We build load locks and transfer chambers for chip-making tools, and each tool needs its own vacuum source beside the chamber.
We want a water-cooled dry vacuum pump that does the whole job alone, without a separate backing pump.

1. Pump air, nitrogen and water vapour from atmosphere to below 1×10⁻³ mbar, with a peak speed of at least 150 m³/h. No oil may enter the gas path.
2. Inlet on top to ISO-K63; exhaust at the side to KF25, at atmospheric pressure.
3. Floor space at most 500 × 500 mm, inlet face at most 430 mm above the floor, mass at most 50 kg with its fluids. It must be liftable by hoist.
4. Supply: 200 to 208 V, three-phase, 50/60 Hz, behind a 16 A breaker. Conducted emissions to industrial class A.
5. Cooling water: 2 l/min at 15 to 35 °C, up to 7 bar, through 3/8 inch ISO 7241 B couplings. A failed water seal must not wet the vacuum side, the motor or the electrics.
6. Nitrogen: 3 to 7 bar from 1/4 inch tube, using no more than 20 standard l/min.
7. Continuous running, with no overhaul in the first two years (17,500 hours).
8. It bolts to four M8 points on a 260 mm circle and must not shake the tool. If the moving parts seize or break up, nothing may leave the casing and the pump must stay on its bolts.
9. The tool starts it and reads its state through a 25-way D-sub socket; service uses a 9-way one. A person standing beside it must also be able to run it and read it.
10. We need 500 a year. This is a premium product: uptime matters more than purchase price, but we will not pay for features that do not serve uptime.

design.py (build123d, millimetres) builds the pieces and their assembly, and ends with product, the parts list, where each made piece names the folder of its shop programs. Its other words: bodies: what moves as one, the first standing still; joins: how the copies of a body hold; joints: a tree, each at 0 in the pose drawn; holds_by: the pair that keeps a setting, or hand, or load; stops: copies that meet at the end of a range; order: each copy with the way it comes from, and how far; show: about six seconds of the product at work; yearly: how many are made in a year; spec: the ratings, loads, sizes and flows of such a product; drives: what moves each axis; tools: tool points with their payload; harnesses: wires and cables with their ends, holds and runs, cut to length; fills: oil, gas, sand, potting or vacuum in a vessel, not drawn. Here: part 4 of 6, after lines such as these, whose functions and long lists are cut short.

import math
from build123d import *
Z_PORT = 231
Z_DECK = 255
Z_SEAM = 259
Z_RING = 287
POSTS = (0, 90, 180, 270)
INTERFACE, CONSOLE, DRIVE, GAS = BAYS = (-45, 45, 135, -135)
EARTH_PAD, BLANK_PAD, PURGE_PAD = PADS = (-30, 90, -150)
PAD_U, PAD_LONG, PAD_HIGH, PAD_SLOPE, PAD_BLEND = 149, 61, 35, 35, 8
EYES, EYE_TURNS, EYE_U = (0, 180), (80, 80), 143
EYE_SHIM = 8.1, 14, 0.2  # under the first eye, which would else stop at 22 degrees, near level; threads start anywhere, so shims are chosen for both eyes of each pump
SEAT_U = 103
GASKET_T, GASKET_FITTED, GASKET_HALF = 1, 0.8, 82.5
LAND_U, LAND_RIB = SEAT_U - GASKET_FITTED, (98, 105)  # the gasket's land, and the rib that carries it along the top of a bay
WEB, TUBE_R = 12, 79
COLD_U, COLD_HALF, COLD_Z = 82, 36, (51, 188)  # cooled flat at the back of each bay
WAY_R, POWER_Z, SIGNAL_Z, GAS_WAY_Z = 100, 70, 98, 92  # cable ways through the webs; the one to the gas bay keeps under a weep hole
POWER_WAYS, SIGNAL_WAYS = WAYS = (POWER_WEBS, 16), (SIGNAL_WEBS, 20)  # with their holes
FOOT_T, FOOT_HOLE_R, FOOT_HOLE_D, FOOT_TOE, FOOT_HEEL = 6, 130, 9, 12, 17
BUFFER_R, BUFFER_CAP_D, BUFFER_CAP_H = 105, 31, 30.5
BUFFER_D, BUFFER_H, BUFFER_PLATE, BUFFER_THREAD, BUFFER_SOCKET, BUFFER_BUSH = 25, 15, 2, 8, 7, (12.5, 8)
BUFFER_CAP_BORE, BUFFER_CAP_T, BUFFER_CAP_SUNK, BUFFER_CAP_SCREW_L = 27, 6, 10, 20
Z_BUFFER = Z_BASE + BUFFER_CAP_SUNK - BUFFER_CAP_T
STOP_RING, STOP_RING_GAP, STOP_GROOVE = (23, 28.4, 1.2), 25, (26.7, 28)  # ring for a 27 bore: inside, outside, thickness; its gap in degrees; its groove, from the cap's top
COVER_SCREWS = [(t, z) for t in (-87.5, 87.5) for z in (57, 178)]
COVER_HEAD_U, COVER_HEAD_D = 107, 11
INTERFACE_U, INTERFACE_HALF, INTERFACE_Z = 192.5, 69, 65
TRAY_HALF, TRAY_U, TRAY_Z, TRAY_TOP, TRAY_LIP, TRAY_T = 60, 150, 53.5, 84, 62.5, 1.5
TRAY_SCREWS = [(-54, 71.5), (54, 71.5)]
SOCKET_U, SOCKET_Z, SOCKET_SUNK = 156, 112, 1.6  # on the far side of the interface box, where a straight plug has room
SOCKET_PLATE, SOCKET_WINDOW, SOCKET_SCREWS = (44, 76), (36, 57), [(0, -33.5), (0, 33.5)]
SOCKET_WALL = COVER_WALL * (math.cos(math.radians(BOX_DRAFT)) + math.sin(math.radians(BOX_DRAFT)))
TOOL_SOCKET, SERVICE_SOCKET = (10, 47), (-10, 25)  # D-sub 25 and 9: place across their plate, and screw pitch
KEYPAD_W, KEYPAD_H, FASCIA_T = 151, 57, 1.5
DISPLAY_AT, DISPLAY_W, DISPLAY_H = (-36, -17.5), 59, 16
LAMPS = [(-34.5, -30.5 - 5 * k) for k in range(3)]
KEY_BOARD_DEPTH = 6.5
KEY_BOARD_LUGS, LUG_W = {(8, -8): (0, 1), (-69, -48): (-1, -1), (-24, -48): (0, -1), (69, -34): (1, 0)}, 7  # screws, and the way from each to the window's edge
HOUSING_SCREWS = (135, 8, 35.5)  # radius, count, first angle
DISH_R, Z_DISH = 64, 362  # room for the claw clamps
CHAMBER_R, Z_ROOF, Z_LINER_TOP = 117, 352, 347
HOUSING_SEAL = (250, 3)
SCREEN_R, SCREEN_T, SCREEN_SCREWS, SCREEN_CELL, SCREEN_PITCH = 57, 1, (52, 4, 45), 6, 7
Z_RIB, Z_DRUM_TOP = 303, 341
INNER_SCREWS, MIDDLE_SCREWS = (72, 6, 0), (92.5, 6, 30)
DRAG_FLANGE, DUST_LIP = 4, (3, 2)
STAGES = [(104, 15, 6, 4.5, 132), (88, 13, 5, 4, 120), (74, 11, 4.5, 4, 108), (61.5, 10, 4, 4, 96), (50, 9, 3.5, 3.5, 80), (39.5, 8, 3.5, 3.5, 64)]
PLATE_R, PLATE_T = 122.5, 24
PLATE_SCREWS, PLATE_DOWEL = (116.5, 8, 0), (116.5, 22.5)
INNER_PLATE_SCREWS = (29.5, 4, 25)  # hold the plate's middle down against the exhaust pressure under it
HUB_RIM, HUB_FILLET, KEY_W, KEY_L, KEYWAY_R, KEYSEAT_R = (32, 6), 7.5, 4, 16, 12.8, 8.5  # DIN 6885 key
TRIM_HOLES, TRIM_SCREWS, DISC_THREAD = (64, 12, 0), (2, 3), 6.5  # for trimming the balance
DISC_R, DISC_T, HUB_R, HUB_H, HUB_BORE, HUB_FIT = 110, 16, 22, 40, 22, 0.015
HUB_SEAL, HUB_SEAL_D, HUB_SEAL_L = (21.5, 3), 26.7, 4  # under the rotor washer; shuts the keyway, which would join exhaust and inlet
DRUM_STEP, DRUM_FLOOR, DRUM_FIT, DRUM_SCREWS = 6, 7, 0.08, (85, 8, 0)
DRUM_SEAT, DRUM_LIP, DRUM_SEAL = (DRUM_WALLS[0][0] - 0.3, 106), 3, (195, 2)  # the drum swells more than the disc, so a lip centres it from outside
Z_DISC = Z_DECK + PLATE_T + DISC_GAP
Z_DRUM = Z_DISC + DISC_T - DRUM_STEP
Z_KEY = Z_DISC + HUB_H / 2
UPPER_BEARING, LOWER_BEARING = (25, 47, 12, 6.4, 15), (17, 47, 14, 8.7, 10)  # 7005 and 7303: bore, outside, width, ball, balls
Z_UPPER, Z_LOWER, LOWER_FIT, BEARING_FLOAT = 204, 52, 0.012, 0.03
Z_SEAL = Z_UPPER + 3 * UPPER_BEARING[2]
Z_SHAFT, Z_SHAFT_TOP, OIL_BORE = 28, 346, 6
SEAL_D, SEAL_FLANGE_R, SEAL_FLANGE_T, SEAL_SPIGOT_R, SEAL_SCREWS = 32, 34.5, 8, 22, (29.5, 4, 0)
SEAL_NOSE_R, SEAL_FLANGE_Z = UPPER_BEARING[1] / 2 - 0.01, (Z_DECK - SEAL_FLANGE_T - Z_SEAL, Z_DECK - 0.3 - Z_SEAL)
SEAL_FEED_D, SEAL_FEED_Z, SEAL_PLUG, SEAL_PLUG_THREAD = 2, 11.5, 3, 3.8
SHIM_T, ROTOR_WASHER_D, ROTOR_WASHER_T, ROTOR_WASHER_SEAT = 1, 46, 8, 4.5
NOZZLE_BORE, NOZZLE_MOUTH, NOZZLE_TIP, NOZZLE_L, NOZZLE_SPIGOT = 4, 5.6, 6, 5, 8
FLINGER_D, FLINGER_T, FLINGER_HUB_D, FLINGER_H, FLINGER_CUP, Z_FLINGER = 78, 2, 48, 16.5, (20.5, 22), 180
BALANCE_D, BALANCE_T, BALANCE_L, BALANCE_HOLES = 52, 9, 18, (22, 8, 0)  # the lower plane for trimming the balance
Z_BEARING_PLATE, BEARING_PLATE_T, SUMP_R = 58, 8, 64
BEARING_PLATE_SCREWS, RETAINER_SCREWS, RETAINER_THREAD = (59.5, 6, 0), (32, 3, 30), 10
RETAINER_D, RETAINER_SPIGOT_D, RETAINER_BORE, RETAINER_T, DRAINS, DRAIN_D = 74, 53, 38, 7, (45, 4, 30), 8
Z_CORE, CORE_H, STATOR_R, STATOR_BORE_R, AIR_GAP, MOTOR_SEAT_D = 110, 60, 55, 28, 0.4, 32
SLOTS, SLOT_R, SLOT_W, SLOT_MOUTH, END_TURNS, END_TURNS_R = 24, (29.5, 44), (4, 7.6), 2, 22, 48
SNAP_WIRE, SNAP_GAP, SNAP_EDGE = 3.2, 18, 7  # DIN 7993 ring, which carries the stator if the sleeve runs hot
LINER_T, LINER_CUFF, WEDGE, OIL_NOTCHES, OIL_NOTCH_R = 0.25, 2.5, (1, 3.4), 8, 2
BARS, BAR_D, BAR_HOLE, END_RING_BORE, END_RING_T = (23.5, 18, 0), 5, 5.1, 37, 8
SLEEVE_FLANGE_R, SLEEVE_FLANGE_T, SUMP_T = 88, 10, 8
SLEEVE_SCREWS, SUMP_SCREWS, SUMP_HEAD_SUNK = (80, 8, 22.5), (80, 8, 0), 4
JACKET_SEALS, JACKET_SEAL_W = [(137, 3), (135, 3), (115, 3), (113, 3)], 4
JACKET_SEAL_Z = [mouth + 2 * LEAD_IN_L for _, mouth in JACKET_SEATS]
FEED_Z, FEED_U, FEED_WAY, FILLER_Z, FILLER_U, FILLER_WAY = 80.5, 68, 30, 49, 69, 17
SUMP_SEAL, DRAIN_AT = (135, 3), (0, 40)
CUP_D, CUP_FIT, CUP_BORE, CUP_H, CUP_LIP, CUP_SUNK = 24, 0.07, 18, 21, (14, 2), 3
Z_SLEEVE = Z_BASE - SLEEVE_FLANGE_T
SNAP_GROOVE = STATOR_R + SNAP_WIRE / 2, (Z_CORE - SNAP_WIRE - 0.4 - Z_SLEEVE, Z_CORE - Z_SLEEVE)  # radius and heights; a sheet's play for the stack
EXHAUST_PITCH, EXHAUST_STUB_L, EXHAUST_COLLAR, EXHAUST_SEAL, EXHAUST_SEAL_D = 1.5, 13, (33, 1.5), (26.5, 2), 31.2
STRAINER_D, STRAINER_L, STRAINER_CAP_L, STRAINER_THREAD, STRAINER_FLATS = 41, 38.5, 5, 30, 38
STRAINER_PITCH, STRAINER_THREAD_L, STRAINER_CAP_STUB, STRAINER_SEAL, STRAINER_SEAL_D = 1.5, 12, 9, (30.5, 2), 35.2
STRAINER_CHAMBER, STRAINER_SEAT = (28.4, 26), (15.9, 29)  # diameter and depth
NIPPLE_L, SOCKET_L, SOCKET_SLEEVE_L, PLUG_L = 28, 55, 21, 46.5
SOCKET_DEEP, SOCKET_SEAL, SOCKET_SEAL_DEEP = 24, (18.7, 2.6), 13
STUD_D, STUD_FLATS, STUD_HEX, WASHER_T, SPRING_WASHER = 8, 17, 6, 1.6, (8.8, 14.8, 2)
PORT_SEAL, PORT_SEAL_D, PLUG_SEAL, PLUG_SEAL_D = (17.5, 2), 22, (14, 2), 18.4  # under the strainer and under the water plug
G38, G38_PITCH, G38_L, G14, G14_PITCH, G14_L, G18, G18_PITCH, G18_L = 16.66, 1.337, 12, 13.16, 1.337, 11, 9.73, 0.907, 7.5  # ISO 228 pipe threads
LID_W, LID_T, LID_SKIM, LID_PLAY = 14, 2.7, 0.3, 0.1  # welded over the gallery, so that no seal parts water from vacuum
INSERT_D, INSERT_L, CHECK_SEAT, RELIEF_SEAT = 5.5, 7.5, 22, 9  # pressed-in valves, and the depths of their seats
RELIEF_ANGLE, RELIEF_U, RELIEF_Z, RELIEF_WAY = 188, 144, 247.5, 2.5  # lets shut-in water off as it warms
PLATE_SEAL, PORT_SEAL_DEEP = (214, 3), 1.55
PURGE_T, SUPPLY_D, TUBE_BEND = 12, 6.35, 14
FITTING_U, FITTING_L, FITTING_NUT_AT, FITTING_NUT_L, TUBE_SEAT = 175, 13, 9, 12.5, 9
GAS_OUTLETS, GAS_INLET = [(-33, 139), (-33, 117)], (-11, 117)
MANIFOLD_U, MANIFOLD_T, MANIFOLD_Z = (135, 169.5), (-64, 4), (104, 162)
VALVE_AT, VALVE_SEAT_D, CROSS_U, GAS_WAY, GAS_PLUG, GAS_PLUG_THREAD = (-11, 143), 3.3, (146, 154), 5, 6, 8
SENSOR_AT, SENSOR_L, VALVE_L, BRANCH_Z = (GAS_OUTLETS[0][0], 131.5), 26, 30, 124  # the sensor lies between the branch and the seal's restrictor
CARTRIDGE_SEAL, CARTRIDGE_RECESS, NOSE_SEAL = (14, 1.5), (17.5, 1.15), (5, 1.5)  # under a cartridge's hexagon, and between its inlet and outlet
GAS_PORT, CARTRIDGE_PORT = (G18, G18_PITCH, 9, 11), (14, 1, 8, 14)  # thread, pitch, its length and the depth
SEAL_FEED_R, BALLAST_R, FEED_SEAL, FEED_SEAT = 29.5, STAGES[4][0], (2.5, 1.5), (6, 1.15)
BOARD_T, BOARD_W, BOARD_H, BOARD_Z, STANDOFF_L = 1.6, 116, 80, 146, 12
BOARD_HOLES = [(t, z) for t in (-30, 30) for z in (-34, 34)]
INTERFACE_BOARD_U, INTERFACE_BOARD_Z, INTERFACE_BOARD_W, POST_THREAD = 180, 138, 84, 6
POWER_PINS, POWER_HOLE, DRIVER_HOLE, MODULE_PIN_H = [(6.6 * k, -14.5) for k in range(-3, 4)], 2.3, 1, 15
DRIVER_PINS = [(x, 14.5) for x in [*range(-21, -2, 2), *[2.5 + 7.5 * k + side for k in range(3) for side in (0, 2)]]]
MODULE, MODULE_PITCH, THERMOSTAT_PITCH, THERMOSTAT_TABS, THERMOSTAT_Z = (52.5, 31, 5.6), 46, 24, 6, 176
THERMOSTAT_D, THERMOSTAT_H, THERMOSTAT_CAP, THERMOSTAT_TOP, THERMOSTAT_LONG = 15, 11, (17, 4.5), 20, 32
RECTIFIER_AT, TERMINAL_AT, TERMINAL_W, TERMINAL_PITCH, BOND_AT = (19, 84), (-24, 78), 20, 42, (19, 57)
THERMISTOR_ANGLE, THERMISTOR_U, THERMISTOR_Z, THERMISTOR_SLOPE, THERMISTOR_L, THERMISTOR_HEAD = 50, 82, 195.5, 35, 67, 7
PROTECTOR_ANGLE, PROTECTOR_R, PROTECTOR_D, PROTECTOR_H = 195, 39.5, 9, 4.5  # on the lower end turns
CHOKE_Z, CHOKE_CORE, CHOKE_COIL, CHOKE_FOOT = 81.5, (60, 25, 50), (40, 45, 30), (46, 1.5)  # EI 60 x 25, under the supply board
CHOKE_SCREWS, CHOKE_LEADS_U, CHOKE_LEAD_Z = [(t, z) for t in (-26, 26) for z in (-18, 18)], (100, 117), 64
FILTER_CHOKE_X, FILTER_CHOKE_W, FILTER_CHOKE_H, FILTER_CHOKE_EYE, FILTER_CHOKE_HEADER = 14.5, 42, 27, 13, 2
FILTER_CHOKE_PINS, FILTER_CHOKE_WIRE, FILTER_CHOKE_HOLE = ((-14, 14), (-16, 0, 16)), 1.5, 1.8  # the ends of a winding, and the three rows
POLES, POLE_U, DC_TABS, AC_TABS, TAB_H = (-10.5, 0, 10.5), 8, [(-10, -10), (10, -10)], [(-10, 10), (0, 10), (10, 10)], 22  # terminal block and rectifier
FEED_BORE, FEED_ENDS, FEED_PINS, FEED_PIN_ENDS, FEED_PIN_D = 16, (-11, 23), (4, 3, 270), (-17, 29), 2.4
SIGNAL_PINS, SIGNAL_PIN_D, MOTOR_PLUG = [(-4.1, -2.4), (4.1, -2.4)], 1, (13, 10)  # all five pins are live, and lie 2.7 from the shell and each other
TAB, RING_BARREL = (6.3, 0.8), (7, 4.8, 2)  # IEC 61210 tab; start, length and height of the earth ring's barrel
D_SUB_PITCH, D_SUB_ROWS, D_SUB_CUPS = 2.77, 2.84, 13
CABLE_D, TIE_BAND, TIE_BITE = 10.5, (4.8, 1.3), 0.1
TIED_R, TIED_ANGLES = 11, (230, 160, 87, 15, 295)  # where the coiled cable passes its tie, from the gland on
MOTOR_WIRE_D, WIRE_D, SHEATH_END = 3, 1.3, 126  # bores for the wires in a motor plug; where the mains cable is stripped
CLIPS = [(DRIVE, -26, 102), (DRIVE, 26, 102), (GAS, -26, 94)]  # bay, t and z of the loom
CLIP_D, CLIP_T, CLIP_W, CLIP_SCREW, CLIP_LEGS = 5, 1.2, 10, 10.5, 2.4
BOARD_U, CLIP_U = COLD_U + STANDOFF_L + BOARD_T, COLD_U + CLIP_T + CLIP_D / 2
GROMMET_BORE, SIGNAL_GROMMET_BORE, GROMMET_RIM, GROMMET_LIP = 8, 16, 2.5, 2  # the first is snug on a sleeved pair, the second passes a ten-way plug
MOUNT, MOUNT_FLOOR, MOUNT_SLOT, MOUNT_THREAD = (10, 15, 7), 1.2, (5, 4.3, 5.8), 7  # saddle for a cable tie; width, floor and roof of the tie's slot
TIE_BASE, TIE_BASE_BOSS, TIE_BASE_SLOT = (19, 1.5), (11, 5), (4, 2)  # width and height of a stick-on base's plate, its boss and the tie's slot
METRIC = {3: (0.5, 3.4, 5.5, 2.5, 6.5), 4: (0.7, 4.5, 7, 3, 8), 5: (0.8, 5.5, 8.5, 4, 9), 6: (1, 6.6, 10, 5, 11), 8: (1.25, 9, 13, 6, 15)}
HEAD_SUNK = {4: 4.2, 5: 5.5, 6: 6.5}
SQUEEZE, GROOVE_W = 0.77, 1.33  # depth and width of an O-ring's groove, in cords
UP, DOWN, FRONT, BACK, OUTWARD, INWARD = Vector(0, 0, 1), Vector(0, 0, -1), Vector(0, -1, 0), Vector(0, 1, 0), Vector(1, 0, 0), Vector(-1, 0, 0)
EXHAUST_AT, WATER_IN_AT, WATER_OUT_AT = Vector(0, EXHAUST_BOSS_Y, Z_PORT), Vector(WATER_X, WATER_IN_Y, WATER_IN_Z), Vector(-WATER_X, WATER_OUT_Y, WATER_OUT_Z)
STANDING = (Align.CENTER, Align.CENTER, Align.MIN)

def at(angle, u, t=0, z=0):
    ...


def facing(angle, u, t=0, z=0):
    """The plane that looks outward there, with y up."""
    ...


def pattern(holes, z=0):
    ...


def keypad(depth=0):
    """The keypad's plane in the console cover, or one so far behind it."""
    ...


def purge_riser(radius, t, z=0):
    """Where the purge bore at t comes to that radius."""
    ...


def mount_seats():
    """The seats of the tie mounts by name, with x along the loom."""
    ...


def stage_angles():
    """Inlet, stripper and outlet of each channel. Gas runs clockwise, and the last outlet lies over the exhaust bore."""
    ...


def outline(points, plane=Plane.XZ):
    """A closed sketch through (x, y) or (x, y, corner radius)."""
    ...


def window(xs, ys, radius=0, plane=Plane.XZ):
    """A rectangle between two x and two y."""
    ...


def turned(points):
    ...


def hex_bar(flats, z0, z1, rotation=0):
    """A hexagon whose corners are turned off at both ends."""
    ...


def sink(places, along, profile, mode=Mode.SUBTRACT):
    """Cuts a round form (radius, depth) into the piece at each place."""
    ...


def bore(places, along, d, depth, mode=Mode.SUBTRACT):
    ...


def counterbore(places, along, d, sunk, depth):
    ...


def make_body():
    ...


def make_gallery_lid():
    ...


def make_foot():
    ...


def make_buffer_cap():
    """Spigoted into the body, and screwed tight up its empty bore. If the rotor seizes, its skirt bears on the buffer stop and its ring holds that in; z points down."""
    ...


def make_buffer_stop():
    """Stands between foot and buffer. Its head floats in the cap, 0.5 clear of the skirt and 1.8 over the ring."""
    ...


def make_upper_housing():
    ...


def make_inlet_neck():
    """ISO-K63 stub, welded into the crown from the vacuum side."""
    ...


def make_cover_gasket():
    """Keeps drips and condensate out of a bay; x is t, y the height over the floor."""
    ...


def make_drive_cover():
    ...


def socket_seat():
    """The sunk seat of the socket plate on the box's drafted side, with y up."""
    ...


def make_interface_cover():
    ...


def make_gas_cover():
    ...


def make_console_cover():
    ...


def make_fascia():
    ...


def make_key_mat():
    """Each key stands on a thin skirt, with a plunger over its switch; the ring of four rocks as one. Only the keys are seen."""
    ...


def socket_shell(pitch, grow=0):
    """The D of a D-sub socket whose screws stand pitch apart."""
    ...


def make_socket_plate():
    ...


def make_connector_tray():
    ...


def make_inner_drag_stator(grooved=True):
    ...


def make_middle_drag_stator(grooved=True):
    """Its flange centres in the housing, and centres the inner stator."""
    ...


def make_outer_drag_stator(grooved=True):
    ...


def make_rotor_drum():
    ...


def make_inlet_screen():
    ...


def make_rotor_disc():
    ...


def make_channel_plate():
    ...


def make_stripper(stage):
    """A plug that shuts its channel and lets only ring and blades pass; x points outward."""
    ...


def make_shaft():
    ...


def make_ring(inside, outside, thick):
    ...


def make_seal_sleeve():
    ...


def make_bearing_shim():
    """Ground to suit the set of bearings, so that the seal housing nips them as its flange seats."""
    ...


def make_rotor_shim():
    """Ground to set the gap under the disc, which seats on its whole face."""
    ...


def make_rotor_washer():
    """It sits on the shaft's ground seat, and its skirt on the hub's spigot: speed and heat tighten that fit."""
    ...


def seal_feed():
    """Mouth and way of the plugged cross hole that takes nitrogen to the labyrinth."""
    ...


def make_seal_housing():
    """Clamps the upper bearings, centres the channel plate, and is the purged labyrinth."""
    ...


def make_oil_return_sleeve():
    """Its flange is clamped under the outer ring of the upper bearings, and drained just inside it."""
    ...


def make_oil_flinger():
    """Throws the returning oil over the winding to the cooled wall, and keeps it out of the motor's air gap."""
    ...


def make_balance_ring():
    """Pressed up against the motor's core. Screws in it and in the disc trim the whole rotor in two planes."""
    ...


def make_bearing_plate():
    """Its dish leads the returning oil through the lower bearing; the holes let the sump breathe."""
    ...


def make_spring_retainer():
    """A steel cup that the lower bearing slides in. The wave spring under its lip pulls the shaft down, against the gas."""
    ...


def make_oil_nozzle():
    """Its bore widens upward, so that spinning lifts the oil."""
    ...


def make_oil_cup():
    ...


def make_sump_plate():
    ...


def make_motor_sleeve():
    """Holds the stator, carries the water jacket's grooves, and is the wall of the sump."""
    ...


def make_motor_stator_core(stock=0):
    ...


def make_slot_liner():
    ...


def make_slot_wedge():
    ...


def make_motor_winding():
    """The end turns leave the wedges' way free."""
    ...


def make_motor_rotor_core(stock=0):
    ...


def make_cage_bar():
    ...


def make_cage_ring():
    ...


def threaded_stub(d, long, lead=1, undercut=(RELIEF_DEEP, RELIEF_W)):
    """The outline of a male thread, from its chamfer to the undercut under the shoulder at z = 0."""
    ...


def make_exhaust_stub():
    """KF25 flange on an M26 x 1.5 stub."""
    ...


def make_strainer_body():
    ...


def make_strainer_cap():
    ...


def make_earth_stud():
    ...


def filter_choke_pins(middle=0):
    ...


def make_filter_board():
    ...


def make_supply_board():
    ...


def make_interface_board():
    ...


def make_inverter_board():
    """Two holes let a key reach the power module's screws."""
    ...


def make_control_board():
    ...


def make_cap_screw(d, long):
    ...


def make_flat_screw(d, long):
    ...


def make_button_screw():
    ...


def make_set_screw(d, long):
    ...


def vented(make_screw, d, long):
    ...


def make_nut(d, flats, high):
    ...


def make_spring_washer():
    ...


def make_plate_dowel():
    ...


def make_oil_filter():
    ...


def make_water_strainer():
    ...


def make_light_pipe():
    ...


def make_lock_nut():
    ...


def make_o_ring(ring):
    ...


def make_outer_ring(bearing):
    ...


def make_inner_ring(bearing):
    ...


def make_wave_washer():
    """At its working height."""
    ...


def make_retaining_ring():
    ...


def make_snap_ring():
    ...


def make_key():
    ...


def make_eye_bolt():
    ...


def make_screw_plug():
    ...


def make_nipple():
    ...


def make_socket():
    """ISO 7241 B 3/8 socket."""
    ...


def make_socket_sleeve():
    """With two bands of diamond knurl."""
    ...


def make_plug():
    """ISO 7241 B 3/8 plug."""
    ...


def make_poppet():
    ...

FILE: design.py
def make_tube_nut(d):
    with BuildPart() as nut:
        add(hex_bar(14.3, 0, FITTING_NUT_L - 2.5, 30))
        revolve(outline([(0, 1), (6.9, 1), (6.9, FITTING_NUT_L, 1), (0, FITTING_NUT_L)]), Axis.Z)
        sink([(0, 0, 0)], UP, [(5.55, 0), (5.55, 6), (d / 2, 6), (d / 2, FITTING_NUT_L)])
    return nut.part


def make_gland():
    """Two grooves leave a rib on each corner of its domed nut."""
    with BuildPart() as gland:
        revolve(outline([(0, -8), (10, -8), (10, 6), (11.7, 6), (11.7, 22.5, 6), (0, 22.5)]), Axis.Z)
        add([hex_bar(24, 0, 4.5), hex_bar(24, 6, 16)])
        with PolarLocations(13, 6):
            with Locations((0, -1.3, 11.5), (0, 1.3, 11.5)):
                Box(2, 0.7, 9, mode=Mode.SUBTRACT)
        sink([(0, 0, 22.5)], DOWN, [(7, 0), (7, 10), (6.5, 10), (6.5, 31)])
    return gland.part


def make_block(wide, long, high, holes, hole_d):
    with BuildPart() as block:
        extrude(window((-wide / 2, wide / 2), (-long / 2, long / 2), 1.5, Plane.XY), high)
        bore(holes, UP, hole_d, high)
    return block.part


def make_power_module():
    with BuildPart() as module:
        add(make_block(*MODULE, [(s * MODULE_PITCH / 2, 0) for s in (-1, 1)], 3.3))
        for pins, wide in ((POWER_PINS, 2), (DRIVER_PINS, 0.6)):
            with Locations(pins):
                Box(wide, 0.5, MODULE_PIN_H, align=STANDING)
    return module.part


def make_rectifier():
    with BuildPart() as bridge:
        add(make_block(28.5, 28.5, 10, [(0, 0)], 4.5))
        with Locations(AC_TABS + DC_TABS):
            Box(*TAB, TAB_H, align=STANDING)
    return bridge.part


def make_terminal_block():
    with BuildPart() as block:
        add(make_block(TERMINAL_W, 50, 4, [(0, s * TERMINAL_PITCH / 2) for s in (-1, 1)], 3.4))
        with Locations([(0, y) for y in POLES]):
            Box(TERMINAL_W, 9.5, 16, align=STANDING)
        for side in (-1, 1):
            bore([(5 * side, y, 16) for y in POLES], DOWN, 5, 4)
            bore([(side * TERMINAL_W / 2, y, POLE_U) for y in POLES], INWARD * side, 4, 2)
    return block.part


def make_ring_terminal():
    start, long, high = RING_BARREL
    with BuildPart() as terminal:
        with BuildSketch():
            Circle(4.25)
            add(window((0, 7.6), (-1.7, 1.7), 0, Plane.XY))
            Circle(2.15, mode=Mode.SUBTRACT)
        extrude(amount=0.8)
        add(Plane((start, 0, high), z_dir=OUTWARD).location * make_ring(2.4, 3.9, long))
    return terminal.part


def make_grommet(hole, d):
    lip, rim = WEB / 2 + GROMMET_LIP, hole / 2 + GROMMET_RIM
    half = [(d / 2, lip, 1), (rim, lip, 1), (rim, WEB / 2), (hole / 2, WEB / 2)]
    return turned(half + [(r, -z, *edge) for r, z, *edge in reversed(half)])


def make_tie_base():
    """The loom lies along x."""
    (plate, thick), (wide, slot) = TIE_BASE, TIE_BASE_SLOT
    with BuildPart() as base:
        for side, height in (TIE_BASE, TIE_BASE_BOSS):
            with BuildSketch():
                RectangleRounded(side, side, 2)
            extrude(amount=height)
        extrude(window((-wide / 2, wide / 2), (thick, thick + slot)), plate, both=True, mode=Mode.SUBTRACT)
    return base.part


def make_tie_mount():
    """The loom lies along x; its tie passes under the two bridges, over the screw's head."""
    (_, long, high), (wide, *heights) = MOUNT, MOUNT_SLOT
    with BuildPart() as mount:
        add(make_block(*MOUNT, [(0, 0)], METRIC[3][1]))
        counterbore([(0, 0, high)], DOWN, 3, high - MOUNT_FLOOR, high)
        extrude(window((-wide / 2, wide / 2), heights), long, both=True, mode=Mode.SUBTRACT)
    return mount.part


def make_thermistor():
    with BuildPart() as probe:
        revolve(outline([(0, -THERMISTOR_L), (1.5, -THERMISTOR_L), (1.5, -6), (2, -6), (2, THERMISTOR_HEAD), (0, THERMISTOR_HEAD)]), Axis.Z)
        add(hex_bar(7, 0, 5))
    return probe.part


def make_feedthrough():
    with BuildPart() as feedthrough:
        revolve(outline([(0, FEED_ENDS[0]), (10, FEED_ENDS[0]), (10, 0), (13, 0), (13, 16), (0, 16)]), Axis.Z)
        add(hex_bar(24, 16, FEED_ENDS[1]))
        Hole(FEED_BORE / 2)
    return feedthrough.part


def make_feedthrough_insulator():
    with BuildPart() as insulator:
        revolve(window((0, FEED_BORE / 2), FEED_ENDS), Axis.Z)
        with Locations(pattern(FEED_PINS)):
            Hole(FEED_PIN_D / 2)
        with Locations(SIGNAL_PINS):
            Hole(SIGNAL_PIN_D / 2)
    return insulator.part


def make_feedthrough_pin(d):
    with BuildPart() as pin:
        revolve(window((0, d / 2), FEED_PIN_ENDS), Axis.Z)
    return pin.part


def make_cartridge(d, long):
    """A screw-in valve: M14 x 1 nose with a recess for its O-ring, hexagon, and its coil or spring case. Only the hexagon seats."""
    tip, recess, gland = 0.3 - CARTRIDGE_PORT[3], CARTRIDGE_RECESS[1] - CARTRIDGE_PORT[3], NOSE_SEAL[0] / 2 + NOSE_SEAL[1] + 0.1
    with BuildPart() as valve:
        revolve(outline([(1.5, recess), (gland, recess), (gland, tip), (5, tip), (5, -7), (7, -7), (7, 5), (d / 2, 5), (d / 2, long, 1.5), (0, long), (0, -9), (1.5, -9)]), Axis.Z)
        add(hex_bar(19, 0, 5, 30))
        bore([(0, -6, -10.5)], BACK, 2.5, 12)
    return valve.part


def make_flow_switch():
    """Its heated tip stands in the cross hole."""
    tip = MANIFOLD_U[0] - CROSS_U[1]
    with BuildPart() as switch:
        revolve(outline([(0, tip), (1.25, tip), (1.25, -G18_L), (G18 / 2, -G18_L), (G18 / 2, 6), (8, 6), (8, SENSOR_L - 6), (6.5, SENSOR_L - 5), (6.5, SENSOR_L, 1), (0, SENSOR_L)]), Axis.Z)
        add(hex_bar(14, 0, 6, 30))
    return switch.part


def d_sub_contacts(ways):
    """The place of each contact by its number; the long row lies at the wide side of the D."""
    return {1 + k // 2 + k % 2 * (ways // 2 + 1): ((k % 2 - 0.5) * D_SUB_ROWS, (k - ways // 2) * D_SUB_PITCH / 2) for k in range(ways)}


def make_d_socket(pitch, ways):
    contacts = list(d_sub_contacts(ways).values())
    with BuildPart() as socket:
        extrude(window((-6.25, 6.25), (-pitch / 2 - 3, pitch / 2 + 3), 1, Plane.XY), 5)
        extrude(outline(socket_shell(pitch), Plane.XY.offset(-6)), 16)
        bore([(0, s * pitch / 2) for s in (-1, 1)], UP, 3, 5)
        bore([(*place, -6) for place in contacts], UP, 1.1, 5)
        with Locations(contacts):  # solder cups
            Cylinder(0.8, D_SUB_CUPS, align=STANDING)
    return socket.part


def make_jack_post():
    with BuildPart() as post:
        revolve(outline([(0, -6), (1.2, -6), (1.5, -5.7), (1.5, 0), (0, 0)]), Axis.Z)
        add(hex_bar(5, 0, 4.5))
        bore([(0, 0, 4.5)], DOWN, 3, 3.5)
    return post.part


def make_motor_plug():
    """It lies on the feedthrough's insulator and covers all five pins."""
    (d, long), gripped = MOTOR_PLUG, FEED_PIN_ENDS[1] - FEED_ENDS[1]
    with BuildPart() as plug:
        revolve(outline([(0, 0), (d / 2, 0), (d / 2, long, 0.5), (0, long)]), Axis.Z)
        for places, pin, core in ((pattern(FEED_PINS), FEED_PIN_D, MOTOR_WIRE_D), (SIGNAL_PINS, SIGNAL_PIN_D, WIRE_D)):
            sink(places, UP, [(pin / 2, 0), (pin / 2, gripped), (core / 2, gripped), (core / 2, long)])
    return plug.part


def make_winding_protector():
    return turned([(0, 0), (PROTECTOR_D / 2, 0), (PROTECTOR_D / 2, PROTECTOR_H, 1), (0, PROTECTOR_H)])


def make_link_choke():
    (long, _, high), (wide, thick) = CHOKE_CORE, CHOKE_FOOT
    with BuildPart() as choke:
        add(make_block(long, wide, thick, CHOKE_SCREWS, METRIC[4][1]))
        with Locations((0, 0, thick + high / 2)):
            Box(*CHOKE_CORE)
        add(make_link_choke_coil(), mode=Mode.SUBTRACT)
    return choke.part


def make_link_choke_coil():
    middle = CHOKE_FOOT[1] + CHOKE_CORE[2] / 2
    with BuildPart() as coil:
        with BuildSketch(Plane.XY.offset(middle)):
            RectangleRounded(*CHOKE_COIL[:2], 5)
            Rectangle(CHOKE_CORE[0] / 3, CHOKE_CORE[1], mode=Mode.SUBTRACT)
        extrude(amount=CHOKE_COIL[2] / 2, both=True)
    return coil.part


def make_filter_choke():
    """Three windings on one ring core, which lies on a header. Their turns are solid"""
    eye, r, foot, top, coat = FILTER_CHOKE_EYE / 2, FILTER_CHOKE_W / 2 - 0.5, FILTER_CHOKE_HEADER, FILTER_CHOKE_H, 1.5 * FILTER_CHOKE_WIRE
    with BuildPart() as choke:
        with BuildSketch():
            RectangleRounded(FILTER_CHOKE_W, FILTER_CHOKE_W, 4)
        extrude(amount=foot)
        revolve(window((eye + coat, r - coat), (foot + coat, top - coat), 1), Axis.Z)
        winding = revolve(window((eye, r), (foot, top), 3), Axis.Z, 100, mode=Mode.PRIVATE)
        with PolarLocations(0, 3, 10):
            add(winding)
        bore(filter_choke_pins(), DOWN, FILTER_CHOKE_WIRE, 2 * BOARD_T, Mode.ADD)
    return choke.part


def make_insert_valve(shut):
    r = (INSERT_D + 0.03) / 2
    with BuildPart() as valve:
        revolve(outline([(0, 0), (r - 0.3, 0), (r, 0.6), (r, INSERT_L), (0, INSERT_L)]), Axis.Z)
        bore([(0, 0, INSERT_L)], DOWN, 2, INSERT_L / 2 if shut else INSERT_L)
    return valve.part


def make_cable_clip():
    with BuildPart() as clip:
        with BuildSketch(Plane.XZ):
            Rectangle(CLIP_SCREW + CLIP_W / 2, CLIP_LEGS, align=Align.MIN)
            with Locations((0, CLIP_T + CLIP_D / 2)):
                Circle(CLIP_T + CLIP_D / 2)
                Circle(CLIP_D / 2, mode=Mode.SUBTRACT)
        extrude(amount=CLIP_W / 2, both=True)
        fillet(clip.edges().filter_by(Axis.Z).group_by(Axis.X)[-1], 0.4 * CLIP_W)
        bore([(CLIP_SCREW, 0, 0)], UP, 4.4, CLIP_LEGS)
    return clip.part


def make_display():
    under = KEY_BOARD_DEPTH - FASCIA_T
    with BuildPart() as display:
        Box(DISPLAY_W + 5, DISPLAY_H + 3, under, align=STANDING)
        extrude(window((0.2 - DISPLAY_W / 2, DISPLAY_W / 2 - 0.2), (0.2 - DISPLAY_H / 2, DISPLAY_H / 2 - 0.2), 0.5, Plane.XY), KEY_BOARD_DEPTH - 0.3)
    return display.part


def tied_turns():
    return [at(angle, TIED_R) for angle in TIED_ANGLES]


def make_cable_tie():
    (wide, thick), grip = TIE_BAND, CABLE_D / 2 - TIE_BITE
    with BuildPart() as tie:
        for grow, mode in ((grip + thick, Mode.ADD), (grip, Mode.SUBTRACT)):
            with BuildSketch():
                Polygon(*tied_turns()[::-1], align=None)
                offset(amount=grow)
            extrude(amount=wide / 2, both=True, mode=mode)
        with Locations(Rot(0, 0, min(TIED_ANGLES)) * Pos(TIED_R + grip + 0.2, 0)):
            Box(wide + 1, 1.8 * wide, wide + 2.5, align=(Align.MIN, Align.CENTER, Align.CENTER))
    return tie.part

def make_buffer_socket_plate():
    rim, (bush_d, bush_h) = BUFFER_D / 2 - 0.3, BUFFER_BUSH
    with BuildPart() as plate:
        for radius, thick in ((rim, BUFFER_PLATE), (bush_d / 2, bush_h)):
            revolve(window((0, radius), (BUFFER_H - thick, BUFFER_H)), Axis.Z)
        bore([(0, 0, BUFFER_H)], DOWN, BUFFER_THREAD, BUFFER_SOCKET)
    return plate.part


def make_buffer_rubber():
    with BuildPart() as rubber:
        revolve(window((0, BUFFER_D / 2), (0, BUFFER_H - BUFFER_PLATE)), Axis.Z)
        fillet(rubber.edges().sort_by(Axis.Z)[0], 0.5)
        bore([(0, 0, BUFFER_H)], DOWN, *BUFFER_BUSH)
    return rubber.part


def make_standoff():
    with BuildPart() as standoff:
        add(hex_bar(5.5, 0, STANDOFF_L, 30))
        revolve(outline([(0, -6), *threaded_stub(3, 6, 0.3, (0.3, 0.75)), (0, 0)]), Axis.Z)
        bore([(0, 0, STANDOFF_L)], DOWN, 3, 6)
    return standoff.part


def make_thermostat_body():
    r, collar_h = THERMOSTAT_D / 2, THERMOSTAT_CAP[1]
    with BuildPart() as body:
        revolve(outline([(0, 0.6), (r - 0.5, 0.6), (r - 0.5, collar_h), (r, collar_h), (r, THERMOSTAT_H, 0.4), (0, THERMOSTAT_H)]), Axis.Z)
        with Locations((0, 0, THERMOSTAT_H)):
            Box(1.6, THERMOSTAT_D - 2, 3)  # the rib between the tabs
    return body.part


def make_thermostat_cap():
    r, (brim, collar_h) = THERMOSTAT_D / 2, THERMOSTAT_CAP
    return turned([(0, 0), (brim / 2, 0, 0.5), (brim / 2, 1.5), (r - 0.1, 1.5), (r - 0.1, collar_h), (r - 0.5, collar_h), (r - 0.5, 0.6), (0, 0.6)])


def make_thermostat_bracket():
    """Its ring lies on the cap's brim, and its ears step down."""
    brim, tip = THERMOSTAT_CAP[0] / 2, THERMOSTAT_LONG / 2
    half = [(brim + 0.1, 1.5), (brim + 0.3, 0.1), (tip, 0.1), (tip, 0.7), (brim + 0.75, 0.7), (brim + 0.55, 2.1)]
    ears = [(s * THERMOSTAT_PITCH / 2, 0) for s in (-1, 1)]
    with BuildPart() as bracket:
        extrude(outline(half + [(-x, z) for x, z in reversed(half)]), tip, both=True)
        with BuildSketch():
            with BuildSketch(mode=Mode.PRIVATE) as rounds:
                Circle(brim + 1.6)
                with Locations(ears):
                    Circle(tip - THERMOSTAT_PITCH / 2)
            make_hull(rounds.sketch.edges())
            Circle(THERMOSTAT_D / 2 + 0.1, mode=Mode.SUBTRACT)
        extrude(amount=THERMOSTAT_H, mode=Mode.INTERSECT)
        bore(ears, UP, METRIC[3][1], 1)
    return bracket.part


def make_thermostat_tabs():
    wide, thick = TAB
    with BuildPart() as tabs:
        for s in (-1, 1):
            with Locations((s * THERMOSTAT_TABS, 0, THERMOSTAT_H)):
                Box(thick, wide, THERMOSTAT_TOP - THERMOSTAT_H, align=STANDING)
            with Locations((s * 3.9, 0, THERMOSTAT_H)):
                Box(5, wide, thick, align=STANDING)
                Cylinder(1.5, 1.5, align=STANDING)  # rivet
        bore([(-THERMOSTAT_D / 2, 0, THERMOSTAT_TOP - 4)], OUTWARD, 1.8, THERMOSTAT_D)  # the receptacles catch here
        chamfer(tabs.edges().group_by(Axis.Z)[-1].filter_by(Axis.X), 1)
    return tabs.part


# Seats of the outside parts
EXHAUST, WATER_IN, WATER_OUT = (Plane(place, x_dir=(1, 0, 0), z_dir=FRONT).location for place in (EXHAUST_AT, WATER_IN_AT, WATER_OUT_AT))
PLUG_AT = STRAINER_L + STRAINER_CAP_L
FITTINGS = [facing(PURGE_PAD, PAD_U, t, Z_PORT) for t in (PURGE_T, -PURGE_T)] + [facing(GAS, FITTING_U, *place) for place in GAS_OUTLETS]
SUPPLY = facing(GAS, FITTING_U, *GAS_INLET).location
SOCKETS = Rot(0, 0, INTERFACE) * socket_seat().location
TIE_AT = Plane((148, -191, 106), x_dir=(0.52, -0.35, -0.78), z_dir=(0.85, 0.13, 0.51))
BOARD_BAYS = (INTERFACE, CONSOLE, DRIVE)
FLIP = Rot(180, 0, 0)


def up(z):
    return Pos(0, 0, z)


def out(angle, u, t=0, z=0):
    return facing(angle, u, t, z).location


def on_console(depth, x=0, y=0):
    return Rot(0, 0, CONSOLE) * keypad(depth).location * Pos(x, y)


def grommets(webs, hole, d):
    return copies(make_grommet(hole, d), [Plane(at(angle, WAY_R, 0, z), z_dir=at(angle, 0, 1)).location for angle, z in webs.items()])


def seated(ring):
    """An O-ring in a groove that begins at z = 0."""
    return up(SQUEEZE * ring[1] / 2) * make_o_ring(ring)


def copies(piece, places):
    return [place * piece for place in places]


def screws(screw, holes, z, flip=False):
    return [Pos(place) * (FLIP if flip else Location()) * screw for place in pattern(holes, z)]


if __name__ == "__main__":
    upper_set = [up(Z_UPPER + UPPER_BEARING[2]) * FLIP, up(Z_UPPER + 2 * UPPER_BEARING[2]) * FLIP, up(Z_UPPER + 2 * UPPER_BEARING[2])]
    lower_back = up(Z_LOWER + LOWER_BEARING[2])
    standoffs = [out(angle, COLD_U, t, BOARD_Z + z) for angle in BOARD_BAYS for t, z in BOARD_HOLES]
    oil_ports = [out(GAS, FILLER_U, 0, FILLER_Z), Pos(*DRAIN_AT, Z_SLEEVE - SUMP_T) * FLIP]
    strippers = [Rot(0, 0, angles[1]) * Pos(stage[0], 0, Z_DECK + PLATE_T) for stage, angles in zip(STAGES, stage_angles())]
    feedthrough = out(DRIVE, FEED_U, 0, FEED_Z)
    buffers = [Pos(at(a, BUFFER_R, 0, Z_BUFFER)) * FLIP for a in POSTS]
    caps = [place * up(-BUFFER_CAP_T) for place in buffers]
    slots = [up(Z_CORE - LINER_CUFF) * place for place in PolarLocations(SLOT_R[0], SLOTS)]
    earth = out(EARTH_PAD, PAD_U + STUD_HEX, 0, Z_PORT)
    clips = [out(bay, COLD_U, t, z) * Rot(0, 0, -90) for bay, t, z in CLIPS]
    mounts = [seat.location for seat in mount_seats().values()]
    thermostat = out(GAS, COLD_U, 0, THERMOSTAT_Z)
    cartridges = [out(GAS, MANIFOLD_U[0], *place) for place in (GAS_INLET, VALVE_AT)]
    assembly = Compound(children=[
        Location() * make_body(),  # Body-1
        up(Z_DECK - LID_T) * make_gallery_lid(),  # Gallery lid-1
        out(RELIEF_ANGLE, RELIEF_U - RELIEF_SEAT, 0, RELIEF_Z) * make_insert_valve(shut=True),  # Water relief valve-1
        *copies(make_insert_valve(shut=False), [out(PURGE_PAD, PAD_U - CHECK_SEAT, t, Z_PORT) for t in (PURGE_T, -PURGE_T)]),  # Purge check valve
        *copies(make_foot(), [Rot(0, 0, a) * Pos(BUFFER_R, 0) for a in POSTS]),  # Foot
        *copies(make_buffer_cap(), caps),  # Buffer cap
        *copies(make_flat_screw(BUFFER_THREAD, BUFFER_CAP_SCREW_L), buffers),  # Buffer cap screw
        *copies(make_buffer_rubber(), buffers),  # Buffer rubber
        *copies(make_buffer_socket_plate(), buffers),  # Buffer socket plate
        *copies(make_buffer_stop(), [Pos(at(a, BUFFER_R, 0, FOOT_T)) for a in POSTS]),  # Buffer stop
        *copies(make_retaining_ring(), [cap * up(STOP_GROOVE[1] - STOP_RING[2]) for cap in caps]),  # Buffer retaining ring
        *copies(make_flat_screw(8, 25), [Pos(at(a, BUFFER_R)) * FLIP for a in POSTS]),  # Foot screw
        out(EYES[0], EYE_U, 0, Z_PORT) * make_ring(*EYE_SHIM),  # Eye shim-1
        *copies(make_eye_bolt(), [out(a, EYE_U + shim, 0, Z_PORT) * Rot(0, 0, turn) for a, turn, shim in zip(EYES, EYE_TURNS, (EYE_SHIM[2], 0))]),  # Lifting eye
        up(Z_SEAM) * make_upper_housing(),  # Upper housing-1
        up(Z_DISH) * make_inlet_neck(),  # Inlet neck-1
        *screws(make_cap_screw(6, 35), HOUSING_SCREWS, Z_RING - HEAD_SUNK[6]),  # Housing screw
        up(Z_SEAM) * FLIP * seated(HOUSING_SEAL),  # Housing O-ring-1
        up(Z_RIB) * make_inner_drag_stator(),  # Inner drag stator-1
        up(Z_RIB) * make_middle_drag_stator(),  # Middle drag stator-1
        up(Z_RIB) * make_outer_drag_stator(),  # Outer drag stator-1
        *screws(vented(make_flat_screw, 3, 10), MIDDLE_SCREWS, Z_ROOF - DRAG_FLANGE, True),  # Middle stator screw
        *screws(vented(make_flat_screw, 4, 12), INNER_SCREWS, Z_ROOF - DRAG_FLANGE, True),  # Inner stator screw
        up(Z_ROOF - SCREEN_T) * make_inlet_screen(),  # Inlet screen-1
        *screws(vented(make_cap_screw, 3, 6), SCREEN_SCREWS, Z_ROOF - SCREEN_T, True),  # Screen screw
        up(Z_DECK) * make_channel_plate(),  # Channel plate-1
        strippers[0] * make_stripper(0),  # First stripper-1
        strippers[1] * make_stripper(1),  # Second stripper-1
        strippers[2] * make_stripper(2),  # Third stripper-1
        strippers[3] * make_stripper(3),  # Fourth stripper-1
        strippers[4] * make_stripper(4),  # Fifth stripper-1
        strippers[5] * make_stripper(5),  # Sixth stripper-1
        *screws(vented(make_cap_screw, 5, 30), PLATE_SCREWS, Z_DECK + PLATE_T - HEAD_SUNK[5]),  # Plate screw
        *screws(make_cap_screw(5, 35), INNER_PLATE_SCREWS, Z_DECK + PLATE_T - HEAD_SUNK[5]),  # Inner plate screw
        Pos(at(PLATE_DOWEL[1], PLATE_DOWEL[0], 0, Z_DECK - 10)) * make_plate_dowel(),  # Plate dowel-1
        up(Z_DECK) * FLIP * seated(PLATE_SEAL),  # Plate O-ring-1
        *copies(seated(FEED_SEAL), [Pos(purge_riser(SEAL_FEED_R, PURGE_T, Z_DECK - SEAL_FLANGE_T)), Pos(purge_riser(BALLAST_R, -PURGE_T, Z_DECK))]),  # Purge O-ring
        up(Z_DISC) * make_rotor_disc(),  # Rotor disc-1
        up(Z_DISC + HUB_H - HUB_SEAL_L + HUB_SEAL[1] / 2) * make_o_ring(HUB_SEAL),  # Hub O-ring-1
        up(Z_DRUM) * make_rotor_drum(),  # Rotor drum-1
        up(Z_DRUM) * FLIP * seated(DRUM_SEAL),  # Drum O-ring-1
        *screws(vented(make_cap_screw, 4, 8), DRUM_SCREWS, Z_DRUM + DRUM_FLOOR - HEAD_SUNK[4]),  # Drum screw
        *copies(vented(make_set_screw, 4, 5), [Pos(pattern(TRIM_HOLES, Z_DISC + DISC_T)[k]) for k in TRIM_SCREWS]),  # Trim screw
        Pos(pattern(BALANCE_HOLES, Z_CORE - BALANCE_L)[0]) * FLIP * vented(make_set_screw, 4, 5),  # Trim screw-3
        up(Z_CORE - BALANCE_L) * make_balance_ring(),  # Balance ring-1
        up(Z_SHAFT) * make_shaft(),  # Shaft-1
        Plane((0, KEYSEAT_R, Z_KEY), x_dir=UP, z_dir=BACK).location * make_key(),  # Rotor key-1
        up(Z_DISC + HUB_H) * make_rotor_washer(),  # Rotor washer-1
        *copies(make_nut(16, 24, 8), [up(Z_DISC + HUB_H + ROTOR_WASHER_T + z) for z in (0, 8)]),  # Rotor nut
        up(Z_DISC - SHIM_T) * make_rotor_shim(),  # Rotor shim-1
        up(Z_SEAL) * make_seal_sleeve(),  # Seal sleeve-1
        up(Z_SEAL) * make_bearing_shim(),  # Bearing shim-1
        up(Z_SEAL) * make_seal_housing(),  # Seal housing-1
        up(Z_SEAL) * Plane(seal_feed()[0], z_dir=-seal_feed()[1]).location * make_set_screw(SEAL_PLUG, SEAL_PLUG),  # Seal housing plug-1
        up(Z_DECK - SEAL_FLANGE_T) * FLIP * seated((47.5, 1.5)),  # Seal housing O-ring-1
        *screws(make_cap_screw(4, 10), SEAL_SCREWS, Z_SEAL + SEAL_FLANGE_Z[1] - HEAD_SUNK[4]),  # Seal housing screw
        *copies(make_outer_ring(UPPER_BEARING), upper_set),  # Upper bearing outer ring
        *copies(make_inner_ring(UPPER_BEARING), upper_set),  # Upper bearing inner ring
        up(Z_UPPER) * make_oil_return_sleeve(),  # Oil return sleeve-1
        up(Z_FLINGER) * make_oil_flinger(),  # Oil flinger-1
        lower_back * FLIP * make_outer_ring(LOWER_BEARING),  # Lower bearing outer ring-1
        lower_back * FLIP * make_inner_ring(LOWER_BEARING),  # Lower bearing inner ring-1
        up(Z_LOWER) * FLIP * make_lock_nut(),  # Bearing lock nut-1
        lower_back * make_wave_washer(),  # Wave washer-1
        up(Z_BEARING_PLATE) * make_bearing_plate(),  # Bearing plate-1
        *screws(make_cap_screw(4, 16), BEARING_PLATE_SCREWS, Z_BEARING_PLATE, True),  # Bearing plate screw
        up(Z_BEARING_PLATE) * make_spring_retainer(),  # Spring retainer-1
        *screws(make_cap_screw(4, 16), RETAINER_SCREWS, Z_BEARING_PLATE - RETAINER_T, True),  # Retainer screw
        up(Z_SHAFT) * make_oil_nozzle(),  # Oil nozzle-1
        up(Z_SHAFT + NOZZLE_SPIGOT) * make_oil_filter(),  # Oil filter-1
        up(Z_SLEEVE - CUP_SUNK) * make_oil_cup(),  # Oil cup-1
        up(Z_SLEEVE) * make_sump_plate(),  # Sump plate-1
        up(Z_SLEEVE) * FLIP * seated(SUMP_SEAL),  # Sump O-ring-1
        *screws(make_cap_screw(5, 12), SUMP_SCREWS, Z_SLEEVE - SUMP_T + 4, True),  # Sump screw
        *copies(make_ring(10.2, 13.5, 1), oil_ports),  # Plug sealing ring
        *copies(make_screw_plug(), [port * up(1) for port in oil_ports]),  # Oil plug
        up(Z_SLEEVE) * make_motor_sleeve(),  # Motor sleeve-1
        *screws(make_cap_screw(6, 12), SLEEVE_SCREWS, Z_SLEEVE + HEAD_SUNK[6], True),  # Sleeve screw
        up(JACKET_SEAL_Z[0]) * make_o_ring(JACKET_SEALS[0]),  # Lower guard O-ring-1
        up(JACKET_SEAL_Z[1]) * make_o_ring(JACKET_SEALS[1]),  # Lower jacket O-ring-1
        up(JACKET_SEAL_Z[2]) * make_o_ring(JACKET_SEALS[2]),  # Upper jacket O-ring-1
        up(JACKET_SEAL_Z[3]) * make_o_ring(JACKET_SEALS[3]),  # Upper guard O-ring-1
        up(Z_CORE) * make_motor_stator_core(),  # Motor stator core-1
        up(Z_SLEEVE + SNAP_GROOVE[1][0] + SNAP_WIRE / 2) * make_snap_ring(),  # Stator snap ring-1
        *copies(make_slot_liner(), slots),  # Slot liner
        up(Z_CORE) * make_motor_winding(),  # Motor winding-1
        *copies(make_slot_wedge(), slots),  # Slot wedge
        up(Z_CORE) * make_motor_rotor_core(),  # Motor rotor core-1
        *copies(make_cage_bar(), [Pos(place) for place in pattern(BARS, Z_CORE - END_RING_T)]),  # Cage bar
        *copies(make_cage_ring(), [up(Z_CORE - END_RING_T), up(Z_CORE + CORE_H)]),  # Cage ring
        feedthrough * make_feedthrough(),  # Motor feedthrough-1
        feedthrough * make_feedthrough_insulator(),  # Feedthrough insulator-1
        *copies(make_feedthrough_pin(FEED_PIN_D), [feedthrough * Pos(pin) for pin in pattern(FEED_PINS)]),  # Feedthrough pin
        *copies(make_feedthrough_pin(SIGNAL_PIN_D), [feedthrough * Pos(pin) for pin in SIGNAL_PINS]),  # Feedthrough signal pin
        *copies(make_motor_plug(), [feedthrough * up(FEED_ENDS[0]) * Rot(0, 180, 0), feedthrough * up(FEED_ENDS[1])]),  # Motor plug
        Pos(at(PROTECTOR_ANGLE, PROTECTOR_R, 0, Z_CORE - END_TURNS)) * FLIP * make_winding_protector(),  # Winding protector-1
        EXHAUST * make_exhaust_stub(),  # Exhaust stub-1
        EXHAUST * FLIP * seated(EXHAUST_SEAL),  # Exhaust O-ring-1
        WATER_IN * make_strainer_body(),  # Strainer body-1
        WATER_IN * FLIP * seated(PORT_SEAL),  # Water port O-ring-1
        WATER_IN * up(STRAINER_L - STRAINER_SEAT[1]) * make_water_strainer(),  # Water strainer-1
        WATER_IN * up(STRAINER_L) * FLIP * seated(STRAINER_SEAL),  # Strainer cap O-ring-1
        WATER_IN * up(STRAINER_L) * Rot(0, 0, 35) * make_strainer_cap(),  # Strainer cap-1
        WATER_IN * up(PLUG_AT) * FLIP * seated(PLUG_SEAL),  # Water plug O-ring-1
        WATER_IN * up(PLUG_AT) * make_plug(),  # Water plug-1
        WATER_IN * up(PLUG_AT + PLUG_L) * make_poppet(),  # Water plug poppet-1
        WATER_OUT * make_nipple(),  # Water nipple-1
        WATER_OUT * up(NIPPLE_L) * make_socket(),  # Water socket-1
        WATER_OUT * up(NIPPLE_L + SOCKET_L - SOCKET_SEAL_DEEP) * make_o_ring(SOCKET_SEAL),  # Water socket seal-1
        WATER_OUT * up(NIPPLE_L + SOCKET_L - SOCKET_DEEP) * make_poppet(),  # Water socket poppet-1
        WATER_OUT * up(NIPPLE_L + SOCKET_L - SOCKET_SLEEVE_L) * make_socket_sleeve(),  # Water socket sleeve-1
        out(EARTH_PAD, PAD_U, 0, Z_PORT) * make_earth_stud(),  # Earth stud-1
        *copies(make_ring(8.4, 16, WASHER_T), [earth, earth * up(WASHER_T)]),  # Earth washer
        earth * up(2 * WASHER_T) * Rot(0, 0, 160) * make_spring_washer(),  # Earth spring washer-1
        earth * up(2 * WASHER_T + SPRING_WASHER[2]) * make_nut(8, 13, 6.8),  # Earth nut-1
        Rot(0, 0, INTERFACE) * make_interface_cover(),  # Interface cover-1
        Rot(0, 0, CONSOLE) * make_console_cover(),  # Console cover-1
        Rot(0, 0, DRIVE) * make_drive_cover(),  # Drive cover-1
        Rot(0, 0, GAS) * make_gas_cover(),  # Gas cover-1
        *copies(make_cover_gasket(), [out(a, (LAND_U + SEAT_U - GASKET_T) / 2) for a in BAYS]),  # Cover gasket
        *copies(make_cap_screw(5, 12), [out(a, COVER_HEAD_U, *place) for a in BAYS for place in COVER_SCREWS]),  # Cover screw
        Rot(0, 0, INTERFACE) * Pos(TRAY_U, 0, TRAY_Z) * make_connector_tray(),  # Connector tray-1
        *copies(make_button_screw(), [out(INTERFACE, INTERFACE_U, *place) for place in TRAY_SCREWS]),  # Tray screw
        SOCKETS * make_socket_plate(),  # Socket plate-1
        *copies(make_cap_screw(3, 10), [SOCKETS * Pos(*place, TRAY_T) for place in SOCKET_SCREWS]),  # Socket plate screw

        *copies(make_nut(3, 5.5, 2.4), [SOCKETS * Pos(*place, SOCKET_SUNK - SOCKET_WALL) * FLIP for place in SOCKET_SCREWS]),  # Socket plate nut
        SOCKETS * Pos(TOOL_SOCKET[0], 0) * FLIP * make_d_socket(TOOL_SOCKET[1], 25),  # Tool socket-1
        SOCKETS * Pos(SERVICE_SOCKET[0], 0) * FLIP * make_d_socket(SERVICE_SOCKET[1], 9),  # Service socket-1
        *copies(make_jack_post(), [SOCKETS * Pos(x, s * pitch / 2, TRAY_T) for x, pitch in (TOOL_SOCKET, SERVICE_SOCKET) for s in (-1, 1)]),  # Jack post
        on_console(FASCIA_T) * make_fascia(),  # Fascia-1
        on_console(KEY_BOARD_DEPTH) * make_key_mat(),  # Key mat-1
        on_console(KEY_BOARD_DEPTH, *DISPLAY_AT) * make_display(),  # Display-1
        *copies(make_light_pipe(), [on_console(0, *place) for place in LAMPS]),  # Light pipe
        on_console(KEY_BOARD_DEPTH + BOARD_T) * make_control_board(),  # Control board-1
        out(INTERFACE, INTERFACE_BOARD_U, 0, INTERFACE_BOARD_Z) * FLIP * make_interface_board(),  # Interface board-1
        out(INTERFACE, COLD_U + STANDOFF_L, 0, BOARD_Z) * make_filter_board(),  # Filter board-1
        out(INTERFACE, BOARD_U, FILTER_CHOKE_X, BOARD_Z) * make_filter_choke(),  # Filter choke-1
        out(CONSOLE, COLD_U + STANDOFF_L, 0, BOARD_Z) * make_supply_board(),  # Supply board-1
        out(DRIVE, COLD_U + STANDOFF_L, 0, BOARD_Z) * make_inverter_board(),  # Inverter board-1
        *copies(make_standoff(), standoffs),  # Standoff
        *copies(make_cap_screw(3, 6), [place * up(STANDOFF_L + BOARD_T) for place in standoffs]),  # Board screw
        *copies(make_cap_screw(3, 6), [out(INTERFACE, INTERFACE_BOARD_U - BOARD_T, t, INTERFACE_BOARD_Z + z) * FLIP for t, z in BOARD_HOLES]),  # Board screw
        *copies(make_cap_screw(3, 6), [on_console(KEY_BOARD_DEPTH + BOARD_T, *place) * FLIP for place in KEY_BOARD_LUGS]),  # Board screw
        out(DRIVE, COLD_U, 0, BOARD_Z) * make_power_module(),  # Power module-1
        *copies(make_cap_screw(3, 12), [out(DRIVE, COLD_U + MODULE[2], s * MODULE_PITCH / 2, BOARD_Z) for s in (-1, 1)]),  # Module screw
        out(INTERFACE, COLD_U, *RECTIFIER_AT) * make_rectifier(),  # Rectifier-1
        out(INTERFACE, COLD_U + 10, *RECTIFIER_AT) * make_cap_screw(4, 16),  # Rectifier screw-1
        out(CONSOLE, COLD_U, 0, CHOKE_Z) * make_link_choke(),  # Link choke-1
        out(CONSOLE, COLD_U, 0, CHOKE_Z) * make_link_choke_coil(),  # Link choke coil-1
        *copies(make_cap_screw(4, 10), [out(CONSOLE, COLD_U + CHOKE_FOOT[1], t, CHOKE_Z + z) for t, z in CHOKE_SCREWS]),  # Choke screw
        out(INTERFACE, COLD_U, *TERMINAL_AT) * make_terminal_block(),  # Mains terminal block-1
        *copies(make_cap_screw(3, 10), [out(INTERFACE, COLD_U + 4, *TERMINAL_AT) * Pos(0, s * TERMINAL_PITCH / 2) for s in (-1, 1)]),  # Terminal screw
        out(INTERFACE, COLD_U, *BOND_AT) * Rot(0, 0, 180) * make_ring_terminal(),  # Earth ring terminal-1
        out(INTERFACE, COLD_U + 0.8, *BOND_AT) * make_ring(4.3, 8, 0.5),  # Earth lock washer-1
        out(INTERFACE, COLD_U + 1.3, *BOND_AT) * make_cap_screw(4, 8),  # Earth screw-1
        *grommets(*POWER_WAYS, GROMMET_BORE),  # Grommet
